**Background**

Steelworks and machine shops move heavy loads between crane bays that no single crane covers. We are an integrator. We lay the track, fit one cart to each customer's site and hand over the finished line. We need a battery-powered, rail-guided transfer cart with a flat deck, about twenty a year.

**Goals**

- Carry 15 t, resting on one square metre or more, centred across the deck and within 1.2 m of its middle lengthwise.
- Offer a bare deck of at least 7.5 x 2.0 m, at most 550 mm above the rail head.
- Travel at 18 m/min or more fully loaded, and stop from full speed within 0.3 m on dry rail.
- Run 3.5 hours on one charge.
- Give three lashing points a side, 10 kN each.
- Have an emergency stop to ISO 13850 within reach on both long sides.
- Let the end-of-travel trip height be set on site by 10 mm up or down.
- Allow a dead cart to be towed.

**Constraints**

- Track: level, gauge 1,435 ± 5 mm, P24 rail 107 mm high with a 51 mm head. Buffers and trip bars are ours. Each trip bar lies inboard of the rail, only over the last 600 mm to the buffer, with its top 63 mm over the rail head.
- Nothing but the wheels may hang lower than 40 mm above the rail head.
- Size over all fittings: at most 9.5 m long and 2.6 m wide.
- Mass: at most 8 t, since the site crane lifts the cart onto its track.
- Electrical: 48 V, with a travel drive rated at no more than 2,640 W input. Wall chargers give 30 A.
- Surroundings: indoors, with dust, swarf and forklift traffic beside the track. A service pit is available.
- Price: EUR 35,000 ex works, without track.

## Design

## What 15 t does to four wheels

I allow 7.0 t for the cart, so it runs at 22 t gross. With a 4,900 mm wheelbase and the load 1,200 mm off the middle, the nearer axle carries 147 x 3,650/4,900 + 34 = 144 kN, or 72 kN a wheel. I take 77.7 kN as the limit for a 350 mm wheel on this rail, an estimate still to be confirmed. In proportion, a 300 mm wheel would bear only 67 kN, so 350 mm it is.

The other load cases are 15 t on one square metre of deck (0.147 N/mm²), the crane lift and an emergency stop.

## Fitting the wheels under a 500 mm deck

The top of a wheel's flange stands 370 mm above the rail head. The deck height therefore decides where the wheels go.

| Choice | Taken | Weighed against | Why the other loses |
|---|---|---|---|
| Wheel position | Inside two box girders over the rails | Under the frame | 370 + 327 girder + 10 deck = 707 mm, over the 550 allowed |
| Girder | Welded box, two webs | Rolled beam | One central web leaves no room for a wheel with a bearing on each side |
| Drive | One motor, one driven axle | A motor at each driven wheel | A second motor, reducer and brake cost more, and one axle grips enough |
| Battery | Under a flush hatch between the axles | At one end | It would put 280 kg on the overhang, beyond the axle |

The deck is 8,500 x 2,300 x 10 mm. Its side stop buttons are recessed, four more stand on posts just off its corners, and the controls sit in an end plate, so nothing stands on it. The posts rise 38 mm above it, so a load that overhangs an end must lie higher than that.

## Girders that are deep only where they must be

Each girder is 230 mm wide, 440 mm deep at the wheels and 327 mm between them. It has 12 mm webs and 20 mm flanges. A central load bends each one with 73.6 kN x 4.9 m/4 = 90 kN m, and the cart's own weight adds about 6 kN m. The section modulus is 1.47 million mm³, which gives 65 MPa. The load makes each girder sag by about 3.6 mm, and I allow 6.

The flanges lie 10 mm inside the web edges, so every flange seam is a fillet made from outside. The belly clears the rail head by 50 mm.

## A deck that takes a point of the load

Nine folded channels join the girders. Three stiffeners at 315 mm pitch divide the deck between them. The clear plate strip is 303 mm wide: 0.147 x 303²/(2 x 10²) = 67 MPa. I estimate about 140 MPa in the end bays and 120 MPa in the hatch ribs. Both want a load test.

## Wheel units that drop out from below

Each wheel is pressed on a short shaft between two spherical roller bearings, 80 x 140 x 33 mm. The housings' spigots sit in slots that open downward, so the load passes through the seat and the bolts only hold the unit in. At 72 kN, the idle shaft's middle sees 36 kN x 128.5 mm over a 90 mm diameter, or 65 MPa. The driven shafts add a keyway and torque, so their fatigue strength at the wheel seat is to be worked out before release. Each bearing carries 36 kN against a catalogue rating of roughly 240 kN, at 18 rpm.

The single flange runs about 9 mm clear of its rail. That covers the gauge tolerance.

## Pull, grip and stopping

- **Need:** at 1.5% rolling resistance, 22 t needs 3.2 kN.
- **Motor:** 48 V, 55 A, 2.2 kW, 14 N m at 1,500 rpm.
- **Reducer:** 81.9 to 1, rated 2,100 N m. Rated pull is 14 x 81.9 x 0.9/0.175 = 5.9 kN, which leaves 2.7 kN to accelerate. Doubled for starting, the axle torque is 2,060 N m.
- **Couplings:** 2,800 N m. A floating shaft on two hinges reaches the far wheel.
- **Grip:** with the load off toward the idle end, the driven axle keeps 72 kN. At 0.15 friction it holds 10.8 kN. The doubled pull of 11.8 kN could slip it there, and even the rated pull could slip an empty cart, which holds 34 x 0.15 = 5.1 kN, so the controller's ramp must stay gentle.
- **Speed:** 1,500/81.9 x π x 0.35 = 20.1 m/min.
- **Brake:** 30 N m, spring-applied, on the motor. If grip sets the limit, 10.8 kN/22 t = 0.49 m/s², so the cart stops in 0.11 m plus 0.07 m for a 0.2 s delay.

The brake can put 30 x 81.9 = 2,460 N m on the axle, less what the rotor's inertia absorbs. That is above the reducer's rating, so its supplier must accept it as a shock load.

## Energy, stops and wiring

Eight 6 V, 200 Ah blocks hold 9.6 kWh. Full-load running takes 3.2 kN x 0.335 m/s = 1.1 kW at the rail, or about 1.5 kW from the battery with losses, so 80% of the charge lasts about 5 hours.

Four skirt buttons, four on the corner posts and the panel's stop feed a two-channel safety relay. An obstacle sensor at each end blocks travel its own way. The end-of-travel switches sit on slotted brackets that move 23 mm up and 55 mm down.

Power cables run through grommeted holes in the cross beams to a control box behind the far end plate. The near end's signals cross in a conduit behind the skirt. Heavy leads stay on fixed plate, so the control panel comes off on light, plugged ones.

A screw knob in the end plate releases the brake for towing. A switch at the brake's lever then prevents driving.

## Plate first, castings only where they repeat

Twenty carts a year don't pay for frame tooling, and the price aim points the same way. Only wheels, housings and caps are cast: 80 wheels and 160 of each of the others a year carry their patterns.

| Pieces | Material | Process and what it asks |
|---|---|---|
| Webs, flanges, wheel pads, lugs, catch feet, tow eyes | S355 | Laser-cut, bottom flanges folded; pads keep stock for machining |
| Deck, skirts, end plates, beams, stop posts | S235 | Laser-cut, beams folded; small holes drilled |
| Stiffeners, ribs | S235 | Sawn from flat bar, square ends |
| Wheels | 42CrMo4, as cast grade G42CrMo4 | Cast, machined, hardened; bore, tread and flange ground in one holding |
| Housings, caps | Ductile iron | Sand-cast, turned, drilled |
| Shafts, spacers | C45 | Turned, ground |
| Hoods, stop recesses | DC01 | Laser-cut, folded, powder-coated |
| Battery mat, panel gasket | EPDM, foam | Cut from sheet |

Motor, brake, reducer, couplings, bearings, battery and switchgear are bought.

## Building it upside down

1. Weld each girder alone, and prime it inside before its bottom is closed. Add its catch feet, then lay it on its side and machine the wheel pads.
2. Lay the deck upside down. Add stiffeners, ribs and beams from the middle outward, then the girders, held to gauge by bars bolted in the wheel seats.
3. Add skirts and end plates and weld out. Turn the frame over, add tow eyes and stop posts, blast and paint, then paint the load limits across the deck.
4. Bolt in wheel units and drive from below, then battery, controls and wiring.

Battery blocks lift out through the hatch. Brushes and oil are reached from the pit.

## Check against the brief

| Target | Verdict |
|---|---|
| 15 t within 1.2 m of the middle | To be confirmed: 72 kN a wheel with the cart's own weight shared evenly, only 7% under the estimated limit of 77.7 kN; confirm that limit and weigh the axles |
| 15 t on one square metre | To be tested |
| Deck size and height | Met: 8.5 x 2.3 m, 500 mm |
| Overall size | Met: under 8.7 m with the switch leads, 2.3 m wide |
| Clearance 40 mm | Met: 50 mm, and 45 mm at the catch feet and, with its switch set 10 mm down, at the trip roller |
| Track and trip bar | Met by flange, about 9 mm clear of the rail, and end plate, 19 mm above the bar. Missed by the catch feet: they run 17 mm beside the bar, but on track 5 mm wide only 14.5 mm, and a cart askew between its flanges swings them 11.5 x 4,130/2,450 = 19 mm, so they can strike it. The trip roller can then run off the 30 mm bar too. Feet, roller and bar must be given new places or widths |
| Mass 8 t | Met on the 7.0 t estimate; to be weighed |
| 18 m/min | Met: 20.1 m/min |
| Stop in 0.3 m | About 0.18 m; to be tested |
| 48 V, 2,640 W | Met: 48 x 55 = 2,640 W |
| 3.5 hours | About 5 by calculation; to be tested |
| 30 A charger | Met: 50 A socket behind a 40 A fuse |
| Dust, swarf, forklifts | Missed in part: neither the skirts nor the stop posts are sized for a forklift's knock. They need rubbing bars, whose section and fixings are to be worked out from the mass and speed of the site's trucks. Dust and swarf are to be tested: the control box is gasketed and the bearings are sealed |
| Lashing, three a side at 10 kN | Met: four a side; the 30 x 15 mm leg sees 56 MPa pulled outward and 111 MPa pulled lengthwise, and yields at 355 MPa |
| Emergency stops | Met at the corners: the two recessed buttons on each long side sit 492 mm above the floor, below the 600 mm that ISO 13850 recommends, so a post just off each deck corner holds another at 620 mm, facing that side. The standard asks for yellow behind a button, so recesses and posts are yellow, and the panel's stop has a yellow label. Reach into the recesses is to be tested |
| Trip height ± 10 mm | Met: the slots allow 23 up, 55 down, though more than 15 down would break the 40 mm clearance; as set, the roller overlaps a 63 mm bar by 8 mm, so the full 10 mm up serves only a higher bar. A full load in the middle lifts the cart's ends about 4 mm, which leaves 4 mm where the contacts need 2; to be tested under load |
| Towing | Met: the knob frees the brake, and each end has a tow eye for a rigid bar, since the freed cart can't brake. Rolling takes 3.2 kN, or 6.4 kN doubled for starting; at 10 kN the eye's 1,100 mm² see 9 MPa. It stands 849 mm off the middle, which puts 10 x 849/4,900 = 1.7 kN sideways on the wheel flanges |
| EUR 35,000 | Not costed; the single drive, plate frame and bought reducer serve it |

Weak spots:

- The rating plate gives 1,200 mm off the middle, for about 72 kN a wheel. At 1,500 mm a wheel would carry 76.5 kN, with almost nothing in hand, and battery and drive add to the driven end.
- 15 t set down near an end of the deck would tip the cart. Each girder end therefore has a catch foot 45 mm over the rail, of 30 mm plate, which misses the trip bar as long as the cart runs straight. With the load's middle right at the deck's end, the feet there carry (147 x 1.8 - 69 x 2.45)/1.68 = 57 kN. On one foot alone, that bends the flange above it to 57,000 x 206/4/(180 x 20²/6) = 245 MPa, under the 345 MPa at which S355 this thick yields. This holds for a load that the crane lowers, not for a dropped one. As the cart starts to tip, the two near wheels carry everything, (147 + 69)/2 = 108 kN each, well over their 77.7 kN. Over a trip bar the end plate lands before the foot: it would sink 45 x 1,780/1,680 = 48 mm and has only 19 mm, so plate and bar may bend. After any tilt, wheels, rails, end plate and trip bar must therefore be inspected before the cart runs again. The foot stops the tilt at about 1.5°, but 1,680 mm beyond the axle it still lets the far wheels rise 45 x 4,900/1,680 = 131 mm, off their rails. Lines painted across the deck, 1,200 mm either side of its middle, therefore show where the load's middle must stay.
- The four lifting sockets are rated 40 kN for an upright pull, so the crane needs a lifting frame. If only two carry, each takes 34 kN, a margin of 1.16. Socket, lug and welds must be shown to hold four times the 40 kN, and be proof-loaded before the first lift.

Open points:

- The proof of the lifting sockets holds up the cart's release, and so do the driven shafts' fatigue strength and the room between catch feet, trip roller and trip bar.
- The rubbing bars aren't yet in the model that follows. They can follow before handover.
- Mass, overall size and price are to be worked out with them.

design.py (build123d, millimetres) builds the pieces and their assembly, and ends with product, the parts list, where each made piece names the folder of its shop programs. Its other words: bodies: what moves as one, the first standing still; joins: how the copies of a body hold; joints: a tree, each at 0 in the pose drawn; lifts_off: kept on by its weight, or free to be pulled out; couples: gears, screws, belts and cables; cables: drawn only; order: each copy with the way it comes from, and how far; show: about six seconds of the product at work; stands: false if it is held, hung or bolted down; mounted: what a wall, door or bench holds; carries: the load of its use; yearly: how many are made in a year; spec: the ratings, loads, sizes and flows of such a product; drives: what moves each axis; tools: tool points with their payload; unit: two parts of one bought reducer or screw. Part 1 of 4:

FILE: design.py
"""Battery rail transfer cart, 15 t, 8500 x 2300, standard gauge."""

import math

from build123d import *


# Track: light rail P24 to GB/T 11264, standard gauge
GAUGE = 1435
RAIL_H, RAIL_HEAD, RAIL_FOOT, RAIL_WEB = 107, 51, 92, 11
RAIL_L, RAIL_END = 10000, 5100
RAIL_Y = (GAUGE + RAIL_HEAD) / 2
TRAVEL = (-2300, 2500)  # all that the 10 m of track drawn allow; a works' track is longer, and has strikers and buffers at its ends

# Deck and battery hatch
DECK_L, DECK_W, DECK_T, DECK_R = 8500, 2300, 10, 10
DECK_Z = RAIL_H + 500
UNDER = DECK_Z - DECK_T
HATCH_X, HATCH_L, HATCH_W, HATCH_R, HATCH_GAP = 570, 960, 1080, 20, 3
LEDGE_L, LEDGE_W = 856, 60
RIB_H, RIB_YS = 80, (-330, -110, 110, 330)
EDGE_BAR_L, EDGE_BAR_GAP = 1000, 4  # bars across the ribs' ends, and their room from the battery beams' flanges
FLAT_T = 12  # of ledges, ribs and stiffeners
FIT_UP = 2  # play of a tube or bar in the cut that it is welded into; a tube lies against the deck's side of its hole

# End plates
END_T, END_X, END_HALF = 8, 4230, 1142
END_SIDE_Z, LOBE_Z, ARCH_Z = 337, 189, 350
LOBE_OUT, LOBE_IN, ARCH_HALF = 778, 552, 385
GRILLE_Y, GRILLE_Z, GRILLE_EYE, GRILLE_RINGS, GRILLE_BAR = 575, 476, 14, ((18, 27), (37, 46)), 10
HOOD_W, HOOD_H, HOOD_D, HOOD_EAR, HOOD_T, HOOD_TOP = 56, 50, 60, 28, 2, 573
HOOD_SCREWS = [(s * (HOOD_W / 2 + 19), down) for s in (-1, 1) for down in (15, 41)]
SENSOR_Z, SENSOR_HOLE = HOOD_TOP - 27, 18.5
TOW_Z, TOW_OUT, TOW_T, TOW_HOLE = 470, 48, 20, 26  # an eye at the left of each end plate, for a rigid bar with a 25 pin

# End-of-travel switches, on an angle at the right of each end plate
BRACKET_Y, BRACKET_Z, BRACKET_L, BRACKET_T = 730, 200, 285, 3
BRACKET_W, BRACKET_D, BRACKET_SLOT, BRACKET_SLOT_UP = 34, 40, 85, 16
BRACKET_BOLTS = [(19, 115), (19, 215)]
SWITCH_SCREWS = [(x, y) for x in (14, 30) for y in (12, 57)]
SWITCH_CABLE, SWITCH_CABLE_HOLE = (705, 358), 12
ROLLER_PIVOT, ROLLER_ARM, ROLLER_D, ROLLER_W, ROLLER_AT = (28, 4), 35, 14, 8, 24  # the roller runs 15 inboard of the rail's head, and 55 higher

# Skirts
SKIRT_T, SKIRT_Y, SKIRT_Z = 8, 1124, DECK_Z - 230
WINDOW_XS, WINDOW_Z, WINDOW_L, WINDOW_H, WINDOW_R = (-3510, -1240, 1240, 3510), 492, 190, 115, 12
DOUBLER_T, DOUBLER_RIM, BAR_D, BAR_L = 10, 24, 16, 155
LIFTING_T, LIFTING_H, LIFTING_NOSE, LIFTING_LEG, LIFTING_EYE = 15, 260, 200, 30, (60, 100)  # the lug behind each window's bar
SOCKET_XS, SOCKET_Y, SOCKET_W, SOCKET_L, SOCKET_PLAY = WINDOW_XS[1:3], 972, 50, 60, 1  # tapped blocks in the inner four lugs
SOCKET_M, SOCKET_PITCH, SOCKET_TAP, SOCKET_DRILL, SOCKET_HOLE = 24, 3, 36, 48, 30  # M24 for swivel hoist rings, and the deck's hole over it
SOCKETS = [(x, s * SOCKET_Y) for s in (-1, 1) for x in SOCKET_XS]
LASHING_XS = [x for x in WINDOW_XS if x not in SOCKET_XS]
LIP_W = 60
STOP_XS, BEZEL_L, BEZEL_H, STOP_T = (-2890, 2890), 110, 100, 2
CUP_L, CUP_H, CUP_D = 88, 78, 36
BEZEL_SCREWS = [(sx * (BEZEL_L / 2 - 6), sy * (BEZEL_H / 2 - 6)) for sx in (-1, 1) for sy in (-1, 1)]
BUTTON_HOLE = 22.5  # IEC 60947-5-1 mounting hole for 22 mm operators
CORNER_X, CORNER_Y, CORNER_Z, CORNER_TOP, CORNER_T = 50, 1100, 620, 645, 5  # corner stops on posts off the deck's ends, 600 or more over the floor
CORNER_GLANDS, CORNER_CABLES = (-11, 11), ((985, 500), (965, 500))  # for the leads to skirt stop and relay: glands, and holes in the end plate
CORNER_WAYS = [(s * y, z) for s in (-1, 1) for y, z in CORNER_CABLES]
PLATE_L, PLATE_H, PLATE_T, PLATE_Z = 130, 76, 1, 518
PLATE_SCREWS = [(sx * (PLATE_L / 2 - 6), sy * (PLATE_H / 2 - 6)) for sx in (-1, 1) for sy in (-1, 1)]

# Girders
GIRDER_Y, GIRDER_W, WEB_T = 740, 230, 12
BELLY_Z, WAIST_Z, NOSE_Z = RAIL_H + 50, 270, 390
WAIST_X, BELLY_IN, BELLY_OUT = 1650, 1840, 2920
FLANGE_T, FLANGE_R, FLANGE_INSET = 20, 50, 10  # top and bottom flanges are set in from the webs' edges, so that all their fillets lie outside
CELL_TOP = UNDER - FLANGE_INSET - FLANGE_T
INNER_W = GIRDER_W - 2 * WEB_T
BAY_HALF, BULKHEAD_T, DIAPHRAGM_H, SNIPE = 230, 10, 230, 20
SLEEVE_X, SLEEVE_Z, SLEEVE_D, SLEEVE_WALL = 4100, 500, 48, 3  # cable way through each girder
PAD_W, PAD_TOP, PAD_T = 290, 150, 20
CATCH_Y, CATCH_Z, CATCH_T = 750, RAIL_H + 45, 30  # catch feet over the rails, outboard of the trip bars
CATCH_TOP, CATCH_TOE = (4040, 4220), (4070, 4130)  # the toe's outer edge lands first, under the middle of the top
TAP_RELIEF = 24  # notches in the web behind the pads' threads

# Cross members: each station is the back of a beam and the way that its flanges point
STATIONS = [(-3700, 1), (-2750, 1), (-1850, 1), (-900, -1), (50, 1), (1090, -1), (1850, -1), (2750, 1), (3700, -1)]
BATTERY_STATIONS, DRIVE_STATIONS = (4, 5), (6, 7)
BAY_W = 2 * GIRDER_Y - GIRDER_W
BEAM_L, BEAM_H, BEAM_W, BEAM_T, BEAM_R = BAY_W, 250, 80, 10, 15
WAY_YS, WAY_Z, WAY_D = (60, 460), 455, 54  # cable holes in the beams
GRID_PITCH, STIFFENER_H = (BAY_W - FIT_UP + FLAT_T) / 4, 120
STIFFENER_YS = (-GRID_PITCH, 0, GRID_PITCH)
END_RIB_X = (STATIONS[-1][0] + END_X) // 2  # halves each end bay, which keeps its plate to 140 MPa under 15 t on a square metre
FRONT_RUN = (FLAT_T / 2 - END_RIB_X, STATIONS[BATTERY_STATIONS[0]][0] + BEAM_W)  # the stiffeners run on to the flanges' tips, where they carry the hatch
REAR_RUN = (STATIONS[BATTERY_STATIONS[1]][0] - BEAM_W, END_RIB_X - FLAT_T / 2)
RIB_L = REAR_RUN[0] - FRONT_RUN[1] - 2 * (EDGE_BAR_GAP + FLAT_T)
OUTRIGGER_T, OUTRIGGER_H, OUTRIGGER_W, OUTRIGGER_R = 8, 280, 70, 10
OUTRIGGER_L = SKIRT_Y - GIRDER_Y - GIRDER_W / 2
CONDUIT_Y, CONDUIT_Z, CONDUIT_D, CONDUIT_WALL, CONDUIT_L = 915, 522, 32, 2, 3760
SIGNAL_Y, SIGNAL_Z, SIGNAL_D = 970, 528, 24  # grommet hole in the outriggers and lashing lugs

# Wheel units; lengths along a shaft count outward from the girder's middle. Each flange runs 9 clear of its rail: 18 in all, on track laid to 1435 +/- 5.
AXLE_X, TREAD_D = 2450, 350
AXLE_Z = RAIL_H + TREAD_D / 2
WHEEL_W, RIM_D, RIM_T, RIM_FILLET = 110, 390, 25, 5  # the rim is the guiding flange
RIM_SLOPE, RIM_CHAMFER = 10, 4  # its guiding face falls away from the rail by that angle
HUB_D, TYRE_D, DISC_T, WHEEL_BORE = 150, 280, 36, 90
DISC_HOLE, DISC_PCD = 20, 215  # for slings, and for holding the wheel on the machine
DISC_HOLES = [(DISC_PCD / 2 * math.cos(math.radians(a)), DISC_PCD / 2 * math.sin(math.radians(a))) for a in range(0, 360, 45)]
BEARING_D, BEARING_OD, BEARING_W, BEARING_AT = 80, 140, 33, 112  # spherical roller bearing 22216
CLIP_D, CLIP_T = 76.5, 2.5  # DIN 471 groove for an 80 shaft
CLIP_SHIM_D, CLIP_SHIM_T = 100, 1  # DIN 988 shim ring under each circlip
LAND_D, ABUT_D, NECK_D, SHAFT_HALF, NECK_END = 100, 94, 70, 154, 182
WHEEL_PRESS, SPACER_PRESS, SEAT_PRESS = 0.07, 0.05, 0.02  # H7/s6 in the wheel, H7/r6 in the spacer, k6 in bearings and hubs
SPACER_BORE = 85
WHEEL_KEY, HUB_KEY = (25, 14, 90, 9), (18, 11, 70, 7)  # DIN 6885 A: width, height, length, depth in the shaft
SEAT_AT = GIRDER_W / 2 + PAD_T
SPIGOT_D, SPIGOT_L, SPIGOT_PLAY = 170, 42, 0.1
FOOT_T, FOOT_R, BOSS_D, BOSS_H = 18, 26, 190, 26
HOUSING_BOLTS = [(sx * 108, sy * 50) for sx in (-1, 1) for sy in (-1, 1)]
SEAL_OD, SEAL_W, SEAL_PRESS = 125, 12, 0.3  # DIN 3760 seal 100 x 125 x 12, and what its rubber case is oversize
RACE_OUT = BEARING_AT + BEARING_W - SEAT_AT
FLOAT = 2  # room each side of an outer ring: the inboard bearing floats in it, and locating rings fill it outboard
CAP_T, CAP_BORE, CAP_SEAT, CAP_ROOM, CAP_PCD, NIPPLE_AT = 12, 90, 10, 126, 164, (55, 0)
CAP_SCREWS = [(CAP_PCD / 2 * math.cos(math.radians(a)), CAP_PCD / 2 * math.sin(math.radians(a))) for a in range(30, 360, 60)]

# Drive
HUB_BORE, HUB_L, HUB_GAP, COUPLING_D, COUPLING_T, COUPLING_PCD = 65, 85, 3, 172, 14, 146
COUPLING_BOLTS = [(COUPLING_PCD / 2 * math.cos(math.radians(a)), COUPLING_PCD / 2 * math.sin(math.radians(a))) for a in range(0, 360, 60)]
COUPLING_Y = GIRDER_Y - NECK_END - HUB_L - HUB_GAP
CASE_W, CASE_H, CASE_WALL, OUTPUT_HALF = 210, 240, 10, 212
REDUCER_Y = COUPLING_Y - HUB_GAP - OUTPUT_HALF
MID_COUPLING_Y = REDUCER_Y - OUTPUT_HALF - HUB_GAP
LINE_SHAFT_L = MID_COUPLING_Y + COUPLING_Y - 2 * HUB_GAP
STAGES = [(3, 17, 68), (2, 20, 91), (2, 18, 81)]  # module, pinion and wheel, from the output back
SHAFT_XS = [-sum(m * (a + b) / 2 for m, a, b in STAGES[:k]) for k in range(4)]
RATIO = math.prod(b / a for m, a, b in STAGES)
LUG_TOP, LUG_T = 130, 22
SHIM_W, SHIM_T, WASHER_D, WASHER_T = 40, 2, 30, 3  # shim packs of 0 to 4 bring the reducer into line with the wheels
LUG_BOLTS = [(x, s * 140) for x in (-160, 110) for s in (-1, 1)]
LUG_DOWELS, DOWEL_IN = [(-120, -135), (70, 135)], 12
BASE_L, BASE_W, BASE_T, BASE_SHIFT, CHEEK_Y, CHEEK_T = 350, 350, 20, -25, 100, 10
BELL_AT, MOTOR_FLANGE, MOTOR_PCD, MOTOR_SPIGOT, MOTOR_FLANGE_T = 135, 250, 215, 180, 14  # IEC flange FF215
MOTOR_BOLTS = [(sx * MOTOR_PCD / 8**0.5, sy * MOTOR_PCD / 8**0.5) for sx in (-1, 1) for sy in (-1, 1)]
MOTOR_D, MOTOR_L, MOTOR_SHAFT, MOTOR_NOSE, MOTOR_TAIL = 176, 350, 28, 60, 20
MOTOR_KEY, BRAKE_KEY = (8, 7, 45, 4), (6, 6, 18, 3.5)  # DIN 6885 A
BRAKE_D, BRAKE_L = 150, 70
BRAKE_SCREWS = [(66 * math.cos(math.radians(a)), 66 * math.sin(math.radians(a))) for a in (30, 150, 270)]
RELEASE_AT, RELEASE_R = (950, 330), 100  # the brake's release knob in the rear plate, outside the track, and its Bowden cable's bends
MOTOR_NM, EFFICIENCY, MOTOR_RPM = 14, 0.9, 1500

# Battery: eight 6 V blocks in a tray under the hatch
BLOCK_L, BLOCK_W, BLOCK_H, POST_Y, POST_H = 180, 260, 270, 95, 14
HANDLE_L, HANDLE_W, HANDLE_H, HANDLE_Y = 124, 14, 40, 52  # two lifting handles on each block
PACK, MAT_T = 3, 6  # play between the blocks, and the mat that they stand on
BLOCK_XS, BLOCK_Y = [(k - 1.5) * (BLOCK_L + PACK) for k in range(4)], (BLOCK_W + PACK) / 2
TRAY_T, TRAY_R, TRAY_Z, TRAY_SIDE, TRAY_LIP = 5, 6, 164, 120, 135
TRAY_L, TRAY_W = 4 * BLOCK_L + 5 * PACK + 2 * TRAY_T, 2 * BLOCK_W + 3 * PACK + 2 * TRAY_T
TRAY_H = UNDER - BEAM_H - TRAY_Z
TRAY_BOLT_IN, TRAY_BOLT_YS = 55, (-210, 0, 210)  # from a beam's back
TRAY_BOLT_X = HATCH_X - STATIONS[BATTERY_STATIONS[0]][0] - TRAY_BOLT_IN
CLAMP_X, CLAMP_W, CLAMP_T, CLAMP_L = 405, 40, 5, 850
FOAM_T, FOAM_GAP = 10, 7  # pad under each clamp, free and fitted
BLOCK_TOP = TRAY_T + MAT_T + BLOCK_H
CLAMP_Z = BLOCK_TOP + FOAM_GAP
POST_TAP, POST_FUSE_H = 12, 25
PILLAR_D, PILLAR_WALL, PILLAR_L = 20, 4, CLAMP_Z - TRAY_H

# Control box and panel at the far end; places count from the box's middle, as seen from behind the cart
BOX_L, BOX_H, BOX_D, BOX_T, BOX_Z = 920, 204, 220, 3, 470
OPENING_X, OPENING_L, OPENING_H = 64, 772, 196  # in the rear plate; the box's left end stays behind fixed plate
GASKET_T, GASKET_GAP = 3, 2  # foam under the panel's rim, free and fitted
BACK_GLANDS = [(x, y) for x in (-340, -385, -430) for y in (-20, -70)]  # battery, motor, brake and thermal switch
SIDE_GLANDS = [(-1, 75, 118), (-1, 10, 112), (-1, -45, 138), (1, 10, 90), (1, -24, 120), (1, -66, 100), (1, -66, 150)]  # side, height, depth
GLAND_HOLE = 20.5  # M20 cable glands
CHASSIS_L, CHASSIS_H, CHASSIS_T, CHASSIS_AT = 760, 190, 4, 14
CHASSIS_SCREWS = [(x, s * 86) for x in (-304, 10, 434) for s in (-1, 1)]
DEVICE_FOOT = 4
DEVICES = {  # place and screw holes
    "Charge fuse": ((-280, 0), [(0, -57), (0, 57)]),
    "Contactor": ((-220, 0), [(0, -52), (0, 52)]),
    "Motor controller": ((-90, 0), [(sx * 78, sy * 62) for sx in (-1, 1) for sy in (-1, 1)]),
    "Converter": ((62, 45), [(-49, 0), (49, 0)]),
    "Radio receiver": ((62, -42), [(-49, 0), (49, 0)]),
}
DIN_AT, DIN_L, DIN_SCREWS = (328, 0), 230, (-106, 106)  # EN 60715 top-hat rail 35 x 7.5, at half height: 54 or more are free over and under each module
WIRE_Y, WIRE_DOWN = 76, 14  # where the modules' leads have turned toward the panel, and how far behind the shoulder they go in
BREAKER_X, SAFETY_X, PLC_X, TERMINALS_X = -82, -51, -2, 68
BOARD_AT, BOARD_L, BOARD_W, BOARD_T, BOARD_UP = (168, 0), 150, 80, 1.6, 6  # it stands upright, beside the rail
BOARD_SCREWS = [(sx * (BOARD_L / 2 - 5), sy * (BOARD_W / 2 - 5)) for sx in (-1, 1) for sy in (-1, 1)]
BOARD_PLUGS = {"J1": (-50, 30), "J2": (-25, 30), "J3": (5, 30), "J4": (-48, -30), "J5": (42, -30), "J6": (45, 30), "J7": (-18, -30), "J8": (9, -30)}
PANEL_L, PANEL_H, PANEL_T, CONTROL_Y = 814, 238, 4, -33
PANEL_SCREWS = [(OPENING_X + x, s * (PANEL_H / 2 - 8)) for x in (-375, -125, 125, 375) for s in (-1, 1)]
CONTROLS = {  # on the panel, which has light leads only and no travel key: place and thread
    "Charge gauge": (-220, 52),
    "Panel stop button": (-115, 22),
    "Key switch": (-10, 22),
    "Start button": (60, 22),
    "Mode selector": (130, 22),
    "Speed knob": (200, 22),
    "Pendant socket": (290, 22),
    "Aerial": (370, 22),
}
FIXED_CONTROLS = {  # in the rear plate, so that their heavy leads stay put when the panel comes off: place and thread
    "Isolator knob": ((-395, BOX_Z + 50), 22),
    "Charge socket": ((-395, BOX_Z - 45), 36),
    "Release knob": (RELEASE_AT, 22),
}
SOUNDER_D, SOUNDER_L, SOUNDER_EAR = 94, 60, 64
CLEAT_L, CLEAT_W, CLEAT_T = 30, 25, 10  # tapped cleats welded behind the end plates
JUNCTION_AT, JUNCTION_L, JUNCTION_H, JUNCTION_D, JUNCTION_EAR = (250, 500), 150, 110, 70, 69

# Standard parts: across flats or head diameter, and height
HEX_BOLTS = {6: (10, 4), 8: (13, 5.3), 10: (16, 6.4), 12: (18, 7.5), 16: (24, 10), 20: (30, 12.5)}
HEX_NUTS = {10: (16, 8.4), 16: (24, 13), 18: (24, 4), 20: (26, 6)}
BUTTON_HEADS = {3: (5.7, 1.65), 4: (7.6, 2.2), 5: (9.5, 2.75)}
CAP_HEADS = {3: (5.5, 3), 4: (7, 4), 5: (8.5, 5), 6: (10, 6)}
CLEARANCE = {3: 3.4, 4: 4.5, 5: 5.5, 6: 6.6, 8: 9, 10: 11, 12: 13.5, 16: 17.5, 20: 22}

CUT = Mode.SUBTRACT
X, Y, Z = Vector(1, 0, 0), Vector(0, 1, 0), Vector(0, 0, 1)


# ---------------------------------------------------------------- features

def corner_arc(a, b, c, radius):
    """Start, middle and end of the arc that rounds the corner at b."""
    u, v = (a - b).normalized(), (c - b).normalized()
    half = math.radians(u.get_angle(v)) / 2
    back = radius / math.tan(half)
    return b + u * back, b + (u + v).normalized() * (radius / math.sin(half) - radius), b + v * back


def outline(corners, plane=Plane.XY):
    """A face through corners (x, y) or (x, y, radius)."""
    points = [Vector(*c[:2]) for c in corners]
    runs = [corner_arc(points[k - 1], p, points[(k + 1) % len(points)], c[2]) if c[2:] and c[2] else (p,)
            for k, (p, c) in enumerate(zip(points, corners))]
    edges = []
    for run, following in zip(runs, runs[1:] + runs[:1]):
        if len(run) == 3:
            edges.append(Edge.make_three_point_arc(*run))
        if (following[0] - run[-1]).length > 1e-6:
            edges.append(Edge.make_line(run[-1], following[0]))
    return plane.location * Face(Wire(edges))


def both_sides(half):
    """The corners of a symmetric outline from those of its right half."""
    return [(-c[0], *c[1:]) for c in reversed(half)] + list(half)


def folded(path, t, r, plane):
    """Section of a bent plate: path follows one face, the metal lies to its left, r is the inside radius."""
    points = [Vector(*p) for p in path]
    ways = [(b - a).normalized() for a, b in zip(points, points[1:])]
    near, far = [], []
    for p, before, after in zip(points, ways[:1] + ways, ways + ways[-1:]):
        turn = before.cross(after).Z
        q = p + Z.cross(before + after) * (t / (1 + before.dot(after)))
        radii = (0, 0) if abs(turn) < 1e-9 else (r + t, r) if turn > 0 else (r, r + t)
        near.append((p.X, p.Y, radii[0]))
        far.append((q.X, q.Y, radii[1]))
    return outline(near + far[::-1], plane)


def turned(profile, at=(0, 0, 0), mode=Mode.ADD):
    """Revolves (radius, z) corners about an upright axis."""
    revolve(outline(profile, Plane.XZ).moved(Pos(*at)), Axis(at, Z), mode=mode)


def block(xs, ys, zs, radius=0, mode=Mode.ADD):
    """A box between limits, its upright edges rounded."""
    corners = [(xs[0], ys[0], radius), (xs[1], ys[0], radius), (xs[1], ys[1], radius), (xs[0], ys[1], radius)]
    extrude(outline(corners, Plane.XY.offset(zs[0])), zs[1] - zs[0], dir=Z, mode=mode)


def pins(d, places, zs, mode=Mode.ADD):
    """Upright cylinders, or holes, at places (x, y)."""
    with Locations(*[(x, y, zs[0]) for x, y in places]):
        Cylinder(d / 2, zs[1] - zs[0], align=(Align.CENTER, Align.CENTER, Align.MIN), mode=mode)


def peg(d, start, way, length, mode=Mode.ADD):
    """A cylinder, or a hole, in any direction."""
    with Locations(Plane(start, z_dir=way)):
        Cylinder(d / 2, length, align=(Align.CENTER, Align.CENTER, Align.MIN), mode=mode)


def hexagon(flats, zs, mode=Mode.ADD):
    corners = [(flats / 3**0.5 * math.cos(k * math.pi / 3), flats / 3**0.5 * math.sin(k * math.pi / 3)) for k in range(6)]
    extrude(outline(corners, Plane.XY.offset(zs[0])), zs[1] - zs[0], dir=Z, mode=mode)


def span(size):
    return -size / 2, size / 2


def keyseat(key, shaft_d, at):
    """Round-ended seat on the +y side of a shaft along z."""
    w, _, length, depth = key
    corners = [(sx * w / 2, sy * length / 2, w / 2) for sx, sy in ((-1, -1), (1, -1), (1, 1), (-1, 1))]
    extrude(outline(corners, Plane((0, shaft_d / 2 - depth, at), X, Y)), depth + 1, dir=Y, mode=CUT)


def keyway_top(key, bore):
    return bore / 2 + key[1] - key[3] + 0.4


def keyway(key, bore, zs):
    block(span(key[0]), (0, keyway_top(key, bore)), zs, mode=CUT)


def pan(length, width, t, r, end_h, side_h, lip=0):
    """A folded pan: ends across x, with outward lips if asked, and sides across y unless their height is 0."""
    end = [(length / 2, 0), (length / 2, end_h - t), (length / 2 + lip, end_h - t)] if lip else [(length / 2, 0), (length / 2, end_h)]
    extrude(folded(both_sides(end), t, r, Plane.XZ), pan_arm(width, t, r) if side_h else width / 2, both=True)
    if side_h:
        extrude(folded(both_sides([(width / 2, 0), (width / 2, side_h)]), t, r, Plane.YZ), pan_arm(length, t, r), both=True)


def pan_arm(size, t, r):
    """Half the width of a pan's wall: it stops short of the next bend."""
    return size / 2 - r - t - t / 2


# ---------------------------------------------------------------- deck

def make_deck():
    with BuildPart() as deck:
        with BuildSketch():
            RectangleRounded(DECK_L, DECK_W, DECK_R)
            with Locations((HATCH_X, 0)):
                RectangleRounded(HATCH_L, HATCH_W, HATCH_R, mode=CUT)
        extrude(amount=DECK_T)
        pins(SOCKET_HOLE, SOCKETS, (0, DECK_T), CUT)  # closed by flush plugs
    return deck.part


def make_hatch():
    with BuildPart() as hatch:
        with BuildSketch():
            RectangleRounded(HATCH_L - 2 * HATCH_GAP, HATCH_W - 2 * HATCH_GAP, HATCH_R - HATCH_GAP)
            Circle(CLEARANCE[16] / 2, mode=CUT)  # for a lifting eye
        extrude(amount=DECK_T)
    return hatch.part


def make_flat_bar(length, width, height):
    """A bar or strip along x, standing on z = 0."""
    with BuildPart() as bar:
        Box(length, width, height, align=(Align.CENTER, Align.CENTER, Align.MIN))
    return bar.part


def make_hatch_rib():
    return make_flat_bar(RIB_L, FLAT_T, RIB_H)


def make_hatch_edge_bar():  # leads the ribs' loads to the stiffeners' tips, and is a drip edge 60 clear of the battery
    return make_flat_bar(EDGE_BAR_L, FLAT_T, RIB_H)


def make_hatch_ledge():
    return make_flat_bar(LEDGE_L, LEDGE_W, FLAT_T)


def make_front_stiffener():
    return make_flat_bar(FRONT_RUN[1] - FRONT_RUN[0], FLAT_T, STIFFENER_H)


def make_rear_stiffener():
    return make_flat_bar(REAR_RUN[1] - REAR_RUN[0], FLAT_T, STIFFENER_H)


def make_grid_rib():  # crosses between the stiffeners in the middle of each free bay
    return make_flat_bar(GRID_PITCH - FLAT_T, FLAT_T, STIFFENER_H)


def make_end_rib():  # from girder to girder, across the stiffeners' ends
    return make_flat_bar(BEAM_L, FLAT_T, STIFFENER_H)


# ---------------------------------------------------------------- girders

def make_web():
    """x along the cart, y the height over the floor. The slots take the wheel units from below."""
    slot = SPIGOT_D / 2 + 5
    lower = [(WAIST_X, WAIST_Z, 60), (BELLY_IN, BELLY_Z, 60), (AXLE_X - slot, BELLY_Z), (AXLE_X - slot, AXLE_Z + slot, slot),
             (AXLE_X + slot, AXLE_Z + slot, slot), (AXLE_X + slot, BELLY_Z), (BELLY_OUT, BELLY_Z, 60), (END_X, NOSE_Z), (END_X, UNDER)]
    with BuildPart() as web:
        extrude(outline(both_sides(lower)), WEB_T, dir=Z)
        pins(SLEEVE_D + FIT_UP, [(s * SLEEVE_X, SLEEVE_Z - FIT_UP / 2) for s in (-1, 1)], (0, WEB_T), CUT)
        with BuildSketch():
            with Locations(*[(s * AXLE_X, AXLE_Z + y) for s in (-1, 1) for x, y in HOUSING_BOLTS if x > 0]):
                SlotCenterToCenter(2 * HOUSING_BOLTS[-1][0], TAP_RELIEF)
        extrude(amount=WEB_T, mode=CUT)
    return web.part


def make_top_flange():  # welded to the webs alone; the holes vent the gap under the deck into the wheel bays
    with BuildPart() as flange:
        add(make_flat_bar(2 * END_X, INNER_W, FLANGE_T))
        pins(FLANGE_T, [(s * AXLE_X, 0) for s in (-1, 1)], (0, FLANGE_T), CUT)
    return flange.part


MID_FLANGE_PATH = both_sides([(WAIST_X + 3, 0), (BELLY_IN + 3, BELLY_Z - WAIST_Z), (AXLE_X - BAY_HALF - BULKHEAD_T, BELLY_Z - WAIST_Z)])
END_FLANGE_X = AXLE_X + BAY_HALF + BULKHEAD_T
END_FLANGE_PATH = [(0, 0), (BELLY_OUT - END_FLANGE_X, 0), (END_X - 1 - END_FLANGE_X, NOSE_Z - BELLY_Z)]


def make_mid_flange():  # closes the girder between the wheels
    with BuildPart() as flange:
        extrude(folded(MID_FLANGE_PATH, FLANGE_T, FLANGE_R, Plane.XZ), INNER_W / 2, both=True)
    return flange.part


def make_end_flange():  # closes the girder's tapered end
    with BuildPart() as flange:
        extrude(folded(END_FLANGE_PATH, FLANGE_T, FLANGE_R, Plane.XZ), INNER_W / 2, both=True)
    return flange.part


def make_catch_foot():
    """In the end flange's frame; its top lies along that flange's slope."""
    (x0, z0), (x1, z1) = END_FLANGE_PATH[1:]
    top = [(x - END_FLANGE_X, z0 + (x - END_FLANGE_X - x0) * (z1 - z0) / (x1 - x0)) for x in CATCH_TOP]
    toe = [(x - END_FLANGE_X, CATCH_Z - BELLY_Z - FLANGE_INSET) for x in CATCH_TOE]
    with BuildPart() as foot:
        extrude(outline([*toe, *reversed(top)], Plane.XZ), CATCH_T / 2, both=True)
    return foot.part


def make_partition(height):
    """Hangs from y = 0; the sniped corners clear the girder's seams and vent it."""
    with BuildPart() as plate:
        extrude(outline(both_sides([(INNER_W / 2, -height), (INNER_W / 2, -SNIPE), (INNER_W / 2 - SNIPE, 0)])), BULKHEAD_T, dir=Z)
    return plate.part


def make_diaphragm():
    return make_partition(DIAPHRAGM_H)


def make_bulkhead():  # ends of a wheel bay
    return make_partition(CELL_TOP - BELLY_Z)


def pad_corners(slot_d):
    r, foot = slot_d / 2, BELLY_Z - AXLE_Z
    return both_sides([(r, r, r), (r, foot + 12), (r + 4, foot), (PAD_W / 2, foot), (PAD_W / 2, PAD_TOP, 60)])


def make_wheel_pad():
    """The housing's spigot bears in the round of the slot; its mouth is flared as a lead-in. Face, seat and threads are cut in the welded girder, before it goes into the frame."""
    with BuildPart() as pad:
        extrude(outline(pad_corners(SPIGOT_D)), PAD_T, dir=Z)
        pins(20, HOUSING_BOLTS, (0, PAD_T), CUT)
    return pad.part


def make_tube(d, wall, length):
    with BuildPart() as tube:
        with BuildSketch():
            Circle(d / 2)
            Circle(d / 2 - wall, mode=CUT)
        extrude(amount=length)
    return tube.part


SLEEVE_L = GIRDER_W + 20


def make_cable_sleeve():
    return make_tube(SLEEVE_D, SLEEVE_WALL, SLEEVE_L)


def make_conduit():
    return make_tube(CONDUIT_D, CONDUIT_WALL, CONDUIT_L)


# ---------------------------------------------------------------- cross members

BEAM_MID = UNDER - BEAM_H / 2
BEAM_WAYS = [(s * y, WAY_Z - BEAM_MID) for y in WAY_YS for s in (-1, 1)]
NOTCH_W, NOTCH_FOOT = FLAT_T + FIT_UP, BEAM_H / 2 - STIFFENER_H


def make_cross_beam(tapped=()):
    """Folded channel, its back on z = 0 and +y up; notched for the stiffeners"""
    with BuildPart() as beam:
        extrude(folded(both_sides([(BEAM_H / 2, 0), (BEAM_H / 2, BEAM_W)]), BEAM_T, BEAM_R, Plane.YZ), BEAM_L / 2, both=True)
        for x in STIFFENER_YS:
            block((x - NOTCH_W / 2, x + NOTCH_W / 2), (NOTCH_FOOT, BEAM_H), (0, BEAM_W), mode=CUT)
        pins(WAY_D, BEAM_WAYS, (0, BEAM_T), CUT)
        for x in tapped:
            peg(10, (x, -BEAM_H / 2, TRAY_BOLT_IN), Y, BEAM_T, CUT)
    return beam.part


def make_battery_beam():  # a cross beam that carries the tray
    return make_cross_beam(TRAY_BOLT_YS)


OUTRIGGER_FOOT = [(0, UNDER - OUTRIGGER_H), (30, UNDER - OUTRIGGER_H), (OUTRIGGER_L - LIP_W - 10, SKIRT_Z + SKIRT_T, 30), (OUTRIGGER_L, SKIRT_Z + SKIRT_T)]
OUTRIGGER_HOLES = [(d, y - GIRDER_Y - GIRDER_W / 2, z) for d, y, z in ((CONDUIT_D + FIT_UP, CONDUIT_Y, CONDUIT_Z - FIT_UP / 2), (SIGNAL_D, SIGNAL_Y, SIGNAL_Z))]


def make_outrigger():
    """x outward from the girder's web, y the height over the floor; its top is folded to lie under the deck"""
    neck = UNDER - 3 * OUTRIGGER_T
    with BuildPart() as plate:
        extrude(outline([*OUTRIGGER_FOOT, (OUTRIGGER_L, neck), (0, neck)]), OUTRIGGER_T, dir=Z)
        extrude(folded([(neck, 0), (UNDER, 0), (UNDER, OUTRIGGER_W)], OUTRIGGER_T, OUTRIGGER_R, Plane.YZ), OUTRIGGER_L, dir=X)
        for d, x, y in OUTRIGGER_HOLES:
            pins(d, [(x, y)], (0, OUTRIGGER_T), CUT)
    return plate.part


LIFTING_L = OUTRIGGER_L - DOUBLER_T - BAR_D


def lug_plate(holes):
    """x outward from the girder's web, y the height over the floor. The eye behind the window takes a lashing's hook."""
    eye_w, eye_h = LIFTING_EYE
    foot = [(0, UNDER - LIFTING_H), (30, UNDER - LIFTING_H), (LIFTING_L, UNDER - LIFTING_NOSE, 10)]
    extrude(outline([*foot, (LIFTING_L, UNDER), (SNIPE, UNDER), (0, UNDER - SNIPE)]), LIFTING_T, dir=Z)
    with BuildSketch() as eye:
        with Locations((LIFTING_L - LIFTING_LEG - eye_w / 2, WINDOW_Z)):
            SlotOverall(eye_h, eye_w, rotation=90)
    extrude(eye.sketch, LIFTING_T, dir=Z, mode=CUT)
    for d, x, y in holes:
        pins(d, [(x, y)], (0, LIFTING_T), CUT)


def make_lashing_lug():  # behind the outer windows; the cart isn't lifted by it
    with BuildPart() as lug:
        lug_plate(OUTRIGGER_HOLES)
    return lug.part


def make_lifting_lug():
    """Behind the inner windows. It leads the pull of the socket in its notch into the girder"""
    notch = [SOCKET_Y - GIRDER_Y - GIRDER_W / 2 + x for x in span(SOCKET_W + SOCKET_PLAY)]
    with BuildPart() as lug:
        lug_plate(OUTRIGGER_HOLES[:1])
        block(notch, (UNDER - SOCKET_L, UNDER), (0, LIFTING_T), mode=CUT)
    return lug.part


def make_lifting_socket():
    """z = 0 lies under the deck. The rigger's 4 t swivel hoist ring is screwed in from above and stands on the deck, so the sling pulls in line and meets no edge."""
    core = (SOCKET_M - SOCKET_PITCH) / 2
    with BuildPart() as socket:
        block(span(SOCKET_W), span(SOCKET_W), (-SOCKET_L, 0))
        turned([(0, 0), (SOCKET_M / 2, 0), (SOCKET_M / 2, -SOCKET_TAP), (core, -SOCKET_TAP), (core, 0.6 * core - SOCKET_DRILL), (0, -SOCKET_DRILL)], mode=CUT)
    return socket.part


BASE_Z = AXLE_Z + LUG_TOP + SHIM_T


def make_base_cheek():
    """Spans the drive bay and carries the drive base"""
    x0, x1 = (STATIONS[k][0] - AXLE_X for k in DRIVE_STATIONS)
    low, top = BASE_Z + BASE_T, UNDER
    with BuildPart() as cheek:
        extrude(outline([(x0, low), (x1, low), (x1, top - 25), (x1 - 25, top), (x0 + 25, top), (x0, top - 25)]), CHEEK_T, dir=Z)
    return cheek.part


def make_drive_base():
    """The origin lies over the reducer's output shaft"""
    with BuildPart() as base:
        with BuildSketch():
            with Locations((BASE_SHIFT, 0)):
                RectangleRounded(BASE_L, BASE_W, 15)
        extrude(amount=BASE_T)
        pins(16, LUG_BOLTS, (0, BASE_T), CUT)
        for x, y in LUG_DOWELS:
            turned([(0, 0), (5, 0), (5, DOWEL_IN + 1), (0, DOWEL_IN + 4)], (x, y, 0), CUT)
    return base.part


# ---------------------------------------------------------------- skirts and end plates

SKIRT_TAPS = {4: [(x + u, WINDOW_Z + v) for x in STOP_XS for u, v in BEZEL_SCREWS], 3: [(u, PLATE_Z + v) for u, v in PLATE_SCREWS]}


def make_skirt():
    """x along the cart, y the height over the floor, z outward."""
    with BuildPart() as skirt:
        with BuildSketch():
            with Locations((0, SKIRT_Z)):
                Rectangle(2 * END_X, UNDER - SKIRT_Z, align=(Align.CENTER, Align.MIN))
            with Locations(*[(x, WINDOW_Z) for x in WINDOW_XS]):
                RectangleRounded(WINDOW_L, WINDOW_H, WINDOW_R, mode=CUT)
            with Locations(*[(x, WINDOW_Z) for x in STOP_XS]):
                RectangleRounded(CUP_L + 3, CUP_H + 3, 6, mode=CUT)
        extrude(amount=SKIRT_T)
        for d, places in SKIRT_TAPS.items():
            pins(d, places, (0, SKIRT_T), CUT)
    return skirt.part


def make_skirt_lip():
    return make_flat_bar(END_X, LIP_W, SKIRT_T)


def make_window_doubler():
    with BuildPart() as doubler:
        with BuildSketch():
            RectangleRounded(WINDOW_L + 2 * DOUBLER_RIM, WINDOW_H + 2 * DOUBLER_RIM, WINDOW_R + DOUBLER_RIM)
            RectangleRounded(WINDOW_L, WINDOW_H, WINDOW_R, mode=CUT)
        extrude(amount=DOUBLER_T)
    return doubler.part


def make_lashing_bar():  # welded all along the lifting or lashing lug behind it, whose edge it rounds for hooks and straps
    with BuildPart() as bar:
        Cylinder(BAR_D / 2, BAR_L)
    return bar.part


HOOD_TAPS = [(x, HOOD_TOP - down) for x, down in HOOD_SCREWS]
PANEL_TAPS = [(x, BOX_Z + y) for x, y in PANEL_SCREWS]
BRACKET_TAPS = [(BRACKET_Y + x, BRACKET_Z + y) for x, y in BRACKET_BOLTS]


def end_plate():
    """The outline, grilles and switch holes that both ends share: x across the cart, y the height over the floor, z outward."""
    lower = [(ARCH_HALF, ARCH_Z, 90), (LOBE_IN, LOBE_Z, 120), (LOBE_OUT, LOBE_Z, 60), (END_HALF, END_SIDE_Z, 45), (END_HALF, UNDER)]
    extrude(outline(both_sides(lower)), END_T, dir=Z)
    with BuildSketch() as grille:
        for inner, outer in reversed(GRILLE_RINGS):
            Circle(outer)
            Circle(inner, mode=CUT)
        Rectangle(2 * GRILLE_Y, GRILLE_BAR, mode=CUT)
        Rectangle(GRILLE_BAR, 2 * GRILLE_Y, mode=CUT)
        Circle(GRILLE_EYE / 2)
    for side in (-1, 1):
        extrude(grille.sketch.moved(Pos(side * GRILLE_Y, GRILLE_Z)), END_T, dir=Z, mode=CUT)
    pins(6, BRACKET_TAPS, (0, END_T), CUT)
    pins(SWITCH_CABLE_HOLE, [SWITCH_CABLE, *CORNER_WAYS], (0, END_T), CUT)


def make_front_plate():
    with BuildPart() as plate:
        end_plate()
        pins(SENSOR_HOLE, [(0, SENSOR_Z)], (0, END_T), CUT)
        pins(4, HOOD_TAPS, (0, END_T), CUT)
    return plate.part


def make_rear_plate():  # with the opening that the control box is welded behind
    with BuildPart() as plate:
        end_plate()
        block([OPENING_X + x for x in span(OPENING_L)], [BOX_Z + y for y in span(OPENING_H)], (0, END_T), 4, CUT)
        for place, thread in FIXED_CONTROLS.values():
            pins(thread + 0.5, [place], (0, END_T), CUT)
        pins(5, PANEL_TAPS, (0, END_T), CUT)
    return plate.part


HOOD_EAR_FROM = 3 * HOOD_T


def make_sensor_hood():
    """Roof on z = 0 and z downward, y away from the end plate."""
    t, half = HOOD_T, HOOD_W / 2
    with BuildPart() as hood:
        extrude(folded(both_sides([(half, 0), (half, HOOD_H)]), t, t, Plane.XZ.offset(-2 * t)), HOOD_D - 2 * t, dir=Y)
        ear = folded([(half - t, 3 * t), (half - t, 0), (half + HOOD_EAR, 0)], t, t, Plane.XY.offset(HOOD_EAR_FROM))
        for face in (ear, ear.mirror(Plane.YZ)):
            extrude(face, HOOD_H - HOOD_EAR_FROM, dir=Z)
        for x, down in HOOD_SCREWS:
            peg(CLEARANCE[4], (x, 0, down), Y, t, CUT)
    return hood.part


BRACKET_PATH = [(0, BRACKET_D), (0, 0), (BRACKET_W, 0)]
BRACKET_SLOTS = [(x, y + BRACKET_SLOT_UP) for x, y in BRACKET_BOLTS]


def make_switch_bracket():
    """A folded angle, y up and z away from the end plate; the slots set the roller's height."""
    with BuildPart() as bracket:
        extrude(folded(BRACKET_PATH, BRACKET_T, BRACKET_T, Plane.XZ), BRACKET_L, dir=Y)
        with BuildSketch():
            with Locations(*BRACKET_SLOTS):
                SlotOverall(BRACKET_SLOT, CLEARANCE[6], rotation=90)
        extrude(amount=BRACKET_T, mode=CUT)
        for out, y in SWITCH_SCREWS:
            peg(CLEARANCE[4], (0, y, out), X, BRACKET_T, CUT)
    return bracket.part


def make_stop_bezel():
    with BuildPart() as bezel:
        with BuildSketch():
            RectangleRounded(BEZEL_L, BEZEL_H, 3)
            RectangleRounded(CUP_L - 2 * STOP_T, CUP_H - 2 * STOP_T, 2, mode=CUT)
        extrude(amount=STOP_T)
        pins(CLEARANCE[4], BEZEL_SCREWS, (0, STOP_T), CUT)
    return bezel.part


def make_stop_cup():
    with BuildPart() as cup:
        pan(CUP_L, CUP_H, STOP_T, STOP_T, CUP_D, CUP_D)
        pins(BUTTON_HOLE, [(0, 0)], (0, STOP_T), CUT)
    return cup.part


def make_stop_post():
    """x outward from the end plate's back, y the height over the floor; it passes the deck's edge with 5 to spare."""
    inner, outer = DECK_L / 2 - END_X + 5, CORNER_X + 25
    with BuildPart() as plate:
        extrude(outline([(END_T, 480), (outer, 560), (outer, CORNER_TOP, 10), (inner, CORNER_TOP, 10), (inner, UNDER - 5), (END_T, UNDER - 5)]), CORNER_T / 2, both=True)
        pins(BUTTON_HOLE, [(CORNER_X, CORNER_Z)], span(CORNER_T), CUT)
    return plate.part


def make_tow_eye():
    """x and y as for the stop post; it stands in line with a girder's outer web."""
    nose = TOW_OUT + 30
    with BuildPart() as eye:
        extrude(outline([(END_T, TOW_Z - 50), (nose, TOW_Z - 35, 30), (nose, TOW_Z + 35, 30), (END_T, TOW_Z + 50)]), TOW_T / 2, both=True)
        pins(TOW_HOLE, [(TOW_OUT, TOW_Z)], span(TOW_T), CUT)
    return eye.part


def make_rating_plate():
    with BuildPart() as plate:
        block(span(PLATE_L), span(PLATE_H), (0, PLATE_T), 4)
        pins(CLEARANCE[3], PLATE_SCREWS, (0, PLATE_T), CUT)
    return plate.part


# ---------------------------------------------------------------- wheel units

def wheel_recess(side):
    """Corners of the cast recess between hub and tyre; it opens past the face on that side."""
    floor, mouth, draft = side * DISC_T / 2, side * (WHEEL_W / 2 + 10), 6
    return [(HUB_D / 2, mouth), (HUB_D / 2 + draft, floor, 12), (TYRE_D / 2 - draft, floor, 12), (TYRE_D / 2, mouth)]


def flank(radius):
    """Where the flange's guiding face lies along the wheel's axis."""
    return RIM_T - WHEEL_W / 2 - (radius - TREAD_D / 2) * math.tan(math.radians(RIM_SLOPE))


def make_wheel():
    """Single-flange crane wheel, the flange at -z."""
    half, rim = WHEEL_W / 2, RIM_D / 2
    profile = [(WHEEL_BORE / 2 + 1, -half), (rim - 2, -half), (rim, 2 - half), (rim, flank(rim - RIM_CHAMFER) - RIM_CHAMFER), (rim - RIM_CHAMFER, flank(rim - RIM_CHAMFER)),
               (TREAD_D / 2, flank(TREAD_D / 2), RIM_FILLET), (TREAD_D / 2, half - 2), (TREAD_D / 2 - 2, half), (WHEEL_BORE / 2 + 1, half),
               (WHEEL_BORE / 2, half - 1), (WHEEL_BORE / 2, 1 - half)]
    with BuildPart() as wheel:
        turned(profile)
        for side in (-1, 1):
            turned(wheel_recess(side), mode=CUT)
        pins(DISC_HOLE, DISC_HOLES, span(DISC_T), CUT)
        keyway(WHEEL_KEY, WHEEL_BORE, span(WHEEL_W))
    return wheel.part


def stepped(steps, start):
    """Profile of a shaft from (diameter, end) steps: every edge that leads into a bore is chamfered."""
    profile = [(0, start)]
    for k, (d, end) in enumerate(steps):
        rises = k == 0 or steps[k - 1][0] < d - 1
        falls = k == len(steps) - 1 or steps[k + 1][0] < d - 1
        profile += [(d / 2 - 1, start), (d / 2, start + 1)] if rises else [(d / 2, start)]
        profile += [(d / 2, end - 1), (d / 2 - 1, end)] if falls else [(d / 2, end)]
        start = end
    return profile + [(0, start)]


JOURNAL_D, HUB_SEAT_D = BEARING_D + SEAT_PRESS, HUB_BORE + SEAT_PRESS
WHEEL_SEAT_D, SPACER_SEAT_D = WHEEL_BORE + WHEEL_PRESS, SPACER_BORE + SPACER_PRESS
CLIP_AT, CLIP_GROOVE, ABUT_L = BEARING_AT + BEARING_W + CLIP_SHIM_T, CLIP_T + 0.15, 4
IDLE_STEPS = [(JOURNAL_D, -BEARING_AT), (ABUT_D, ABUT_L - BEARING_AT), (LAND_D, -WHEEL_W / 2), (WHEEL_SEAT_D, WHEEL_W / 2 - 1), (SPACER_SEAT_D, BEARING_AT - 1),
              (JOURNAL_D, SHAFT_HALF)]
DRIVEN_STEPS = [(HUB_SEAT_D, -NECK_END), (NECK_D, -SHAFT_HALF), *IDLE_STEPS]
LINE_STEPS = [(HUB_SEAT_D, HUB_L - LINE_SHAFT_L / 2), (NECK_D, LINE_SHAFT_L / 2 - HUB_L), (HUB_SEAT_D, LINE_SHAFT_L / 2)]
DRIVEN_START, HUB_KEY_AT = -NECK_END - HUB_L, -NECK_END - HUB_L / 2


def clip_grooves():
    for z in (CLIP_AT, -CLIP_AT - CLIP_GROOVE):
        turned([(CLIP_D / 2, z), (LAND_D, z), (LAND_D, z + CLIP_GROOVE), (CLIP_D / 2, z + CLIP_GROOVE)], mode=CUT)


def make_idle_shaft():  # the wheel is pressed up to the collar, which is also a seal's land
    with BuildPart() as shaft:
        turned(stepped(IDLE_STEPS, -SHAFT_HALF))
        clip_grooves()
    return shaft.part


def make_driven_shaft():
    with BuildPart() as shaft:
        turned(stepped(DRIVEN_STEPS, DRIVEN_START))
        clip_grooves()
        keyseat(WHEEL_KEY, WHEEL_BORE, 0)
        keyseat(HUB_KEY, HUB_BORE, HUB_KEY_AT)
    return shaft.part


def make_transmission_shaft():
    with BuildPart() as shaft:
        turned(stepped(LINE_STEPS, -LINE_SHAFT_L / 2))
        for side in (-1, 1):
            keyseat(HUB_KEY, HUB_BORE, side * (LINE_SHAFT_L - HUB_L) / 2)
    return shaft.part


SPACER_L = BEARING_AT - WHEEL_W / 2


def make_spacer():  # pressed on between wheel and outer bearing, so that it turns with the shaft and is tight; the seal runs on it
    bore, land = SPACER_BORE / 2, LAND_D / 2
    with BuildPart() as spacer:
        turned([(bore + 1, 0), (land, 0), (land, SPACER_L - ABUT_L - 1), (land - 1, SPACER_L - ABUT_L), (ABUT_D / 2, SPACER_L - ABUT_L),
                (ABUT_D / 2, SPACER_L), (bore + 1, SPACER_L), (bore, SPACER_L - 1), (bore, 1)])
    return spacer.part


RACE_D, RACE_IN, THROAT_D, CAP_TAP = BEARING_OD + 0.02, RACE_OUT - BEARING_W, 112, 18
RACE_FLOOR = RACE_IN - FLOAT
HOUSING_BORE = [(RACE_D / 2 + 1, BOSS_H), (RACE_D / 2, BOSS_H - 1), (RACE_D / 2, RACE_FLOOR), (THROAT_D / 2, RACE_FLOOR), (THROAT_D / 2, SEAL_W - SPIGOT_L),
                (SEAL_OD / 2, SEAL_W - SPIGOT_L), (SEAL_OD / 2, 1 - SPIGOT_L), (SEAL_OD / 2 + 1, -SPIGOT_L)]
FOOT_X, FOOT_Y, FOOT_CROWN = HOUSING_BOLTS[-1][0] + FOOT_R, HOUSING_BOLTS[-1][1] + FOOT_R, BOSS_D / 2 + 18


def foot_corners(grow=0):
    """The housing's flange: four ears, and a crown over and under the boss."""
    ear, crown = FOOT_R + grow, FOOT_CROWN + grow
    x, y = FOOT_X + grow, FOOT_Y - 4 + grow
    return [(x, -y, ear), (x, y, ear), (0, crown, BOSS_D / 2 + grow), (-x, y, ear), (-x, -y, ear), (0, -crown, BOSS_D / 2 + grow)]


def make_bearing_housing():
    """z = 0 bears on the wheel pad; the spigot reaches into the girder."""
    spigot = (SPIGOT_D - SPIGOT_PLAY) / 2
    with BuildPart() as housing:
        extrude(outline(foot_corners()), FOOT_T, dir=Z)
        turned([(0, -SPIGOT_L), (spigot - 1, -SPIGOT_L), (spigot, 1 - SPIGOT_L), (spigot, 0), (BOSS_D / 2, 0), (BOSS_D / 2, BOSS_H - 1),
                (BOSS_D / 2 - 1, BOSS_H), (0, BOSS_H)])
        turned([(0, BOSS_H), *HOUSING_BORE, (0, -SPIGOT_L)], mode=CUT)
        pins(CLEARANCE[20], HOUSING_BOLTS, (0, FOOT_T), CUT)
        pins(8, CAP_SCREWS, (BOSS_H - CAP_TAP, BOSS_H), CUT)
    return housing.part


CAP_REACH, CAP_PILOT, CAP_THROAT, CAP_RECESS = BOSS_H - RACE_OUT - FLOAT, BEARING_OD - 0.06, 82, 2

def make_bearing_cap():
    """z = 0 bears on the housing, and the pilot on a locating ring. Its bore takes an end cover, or a seal where a shaft comes through."""
    pilot, seat = CAP_PILOT / 2, CAP_T - CAP_SEAT
    with BuildPart() as cap:
        turned([(CAP_ROOM / 2, -CAP_REACH), (pilot - 1, -CAP_REACH), (pilot, 1 - CAP_REACH), (pilot, 0), (BOSS_D / 2, 0), (BOSS_D / 2, CAP_T - 2),
                (BOSS_D / 2 - 2, CAP_T), (CAP_BORE / 2 + 1, CAP_T), (CAP_BORE / 2, CAP_T - 1), (CAP_BORE / 2, seat), (CAP_THROAT / 2, seat),
                (CAP_THROAT / 2, -CAP_RECESS), (CAP_ROOM / 2, -CAP_RECESS)])
        pins(CLEARANCE[8], CAP_SCREWS, (0, CAP_T), CUT)
        pins(6, [NIPPLE_AT], (-CAP_RECESS, CAP_T), CUT)
    return cap.part


# ---------------------------------------------------------------- battery tray and control box

TRAY_HOLES = [(s * TRAY_BOLT_X, y) for s in (-1, 1) for y in TRAY_BOLT_YS] + [(sx * CLAMP_X, sy * BLOCK_Y) for sx in (-1, 1) for sy in (-1, 1)]
TRAY_DRAINS = [(x, 0) for x in (-BLOCK_L, BLOCK_L)]


def make_battery_tray():
    with BuildPart() as tray:
        pan(TRAY_L, TRAY_W, TRAY_T, TRAY_R, TRAY_H, TRAY_SIDE, TRAY_LIP)
        pins(CLEARANCE[10], TRAY_HOLES, (TRAY_H - TRAY_T, TRAY_H), CUT)
        pins(20, TRAY_DRAINS, (0, TRAY_T), CUT)
    return tray.part


def make_battery_mat():  # acid-proof; it lifts the blocks clear of the tray's bends
    with BuildPart() as mat:
        block(span(TRAY_L - 2 * (TRAY_T + TRAY_R)), span(TRAY_W - 2 * (TRAY_T + TRAY_R)), (0, MAT_T), 5)
        pins(20, TRAY_DRAINS, (0, MAT_T), CUT)
    return mat.part


CLAMP_HOLE_Y = 23


def make_battery_clamp():  # angle 40 x 40 x 5 across a row of blocks
    with BuildPart() as clamp:
        section = [(0, 0), (CLAMP_W, 0), (CLAMP_W, CLAMP_T), (CLAMP_T, CLAMP_T), (CLAMP_T, CLAMP_W), (0, CLAMP_W)]
        extrude(outline(section, Plane.YZ), CLAMP_L / 2, both=True)
        pins(CLEARANCE[10], [(s * CLAMP_X, CLAMP_HOLE_Y) for s in (-1, 1)], (0, CLAMP_T), CUT)
    return clamp.part


def make_clamp_pillar():  # keeps the clamp's bolts from crushing the blocks
    return make_tube(PILLAR_D, PILLAR_WALL, PILLAR_L)


def make_cleat():
    with BuildPart() as cleat:
        add(make_flat_bar(CLEAT_L, CLEAT_W, CLEAT_T))
        pins(6, [(0, 0)], (0, CLEAT_T), CUT)
    return cleat.part


POST_D = {5: 7.1, 3: 4.2}  # shanks of self-clinching standoffs


def make_control_box():  # its open side is welded all round to the back of the rear plate
    with BuildPart() as box:
        pan(BOX_L, BOX_H - 2 * BOX_T, BOX_T, BOX_T, BOX_D, 0)
        pins(GLAND_HOLE, BACK_GLANDS, (0, BOX_T), CUT)
        pins(POST_D[5], CHASSIS_SCREWS, (0, BOX_T), CUT)
        for side, y, z in SIDE_GLANDS:
            peg(GLAND_HOLE, (side * BOX_L / 2, y, z), X * -side, BOX_T, CUT)
    return box.part


def make_box_wall():  # roof and floor of the control box
    with BuildPart() as wall:
        extrude(outline(both_sides([(BOX_L / 2, 0, 2 * BOX_T), (BOX_L / 2, BOX_D)])), BOX_T, dir=Z)
    return wall.part


DEVICE_TAPS = [(x + u, y + v) for (x, y), holes in DEVICES.values() for u, v in holes]
DIN_TAPS = [(DIN_AT[0] + x, DIN_AT[1]) for x in DIN_SCREWS]
BOARD_POSTS = [(BOARD_AT[0] - y, BOARD_AT[1] + x) for x, y in BOARD_SCREWS]


def make_mounting_plate():
    with BuildPart() as plate:
        block([OPENING_X + x for x in span(CHASSIS_L)], span(CHASSIS_H), (0, CHASSIS_T), 5)
        pins(CLEARANCE[5], CHASSIS_SCREWS, (0, CHASSIS_T), CUT)
        pins(4, DEVICE_TAPS + DIN_TAPS, (0, CHASSIS_T), CUT)
        pins(POST_D[3], BOARD_POSTS, (0, CHASSIS_T), CUT)
    return plate.part


PANEL_HOOD_TAPS = [(x, z - BOX_Z) for x, z in HOOD_TAPS]


def make_control_panel():  # it carries the far end's obstacle sensor too
    with BuildPart() as panel:
        block([OPENING_X + x for x in span(PANEL_L)], span(PANEL_H), (0, PANEL_T), 8)
        pins(CLEARANCE[5], PANEL_SCREWS, (0, PANEL_T), CUT)
        for x, thread in CONTROLS.values():
            pins(thread + 0.5, [(x, CONTROL_Y)], (0, PANEL_T), CUT)
        pins(SENSOR_HOLE, [(0, SENSOR_Z - BOX_Z)], (0, PANEL_T), CUT)
        pins(4, PANEL_HOOD_TAPS, (0, PANEL_T), CUT)
    return panel.part


def make_panel_gasket():
    with BuildPart() as gasket:
        with BuildSketch():
            with Locations((OPENING_X, 0)):
                RectangleRounded(PANEL_L, PANEL_H, 8)
                RectangleRounded(OPENING_L, OPENING_H, 4, mode=CUT)
        extrude(amount=GASKET_T)
        pins(CLEARANCE[5], PANEL_SCREWS, (0, GASKET_T), CUT)
    return gasket.part


def make_relay_board():  # a latch for each direction, their reset relay and the brake relay
    with BuildPart() as board:
        block(span(BOARD_L), span(BOARD_W), (0, BOARD_T))
        pins(3.2, BOARD_SCREWS, (0, BOARD_T), CUT)
    return board.part
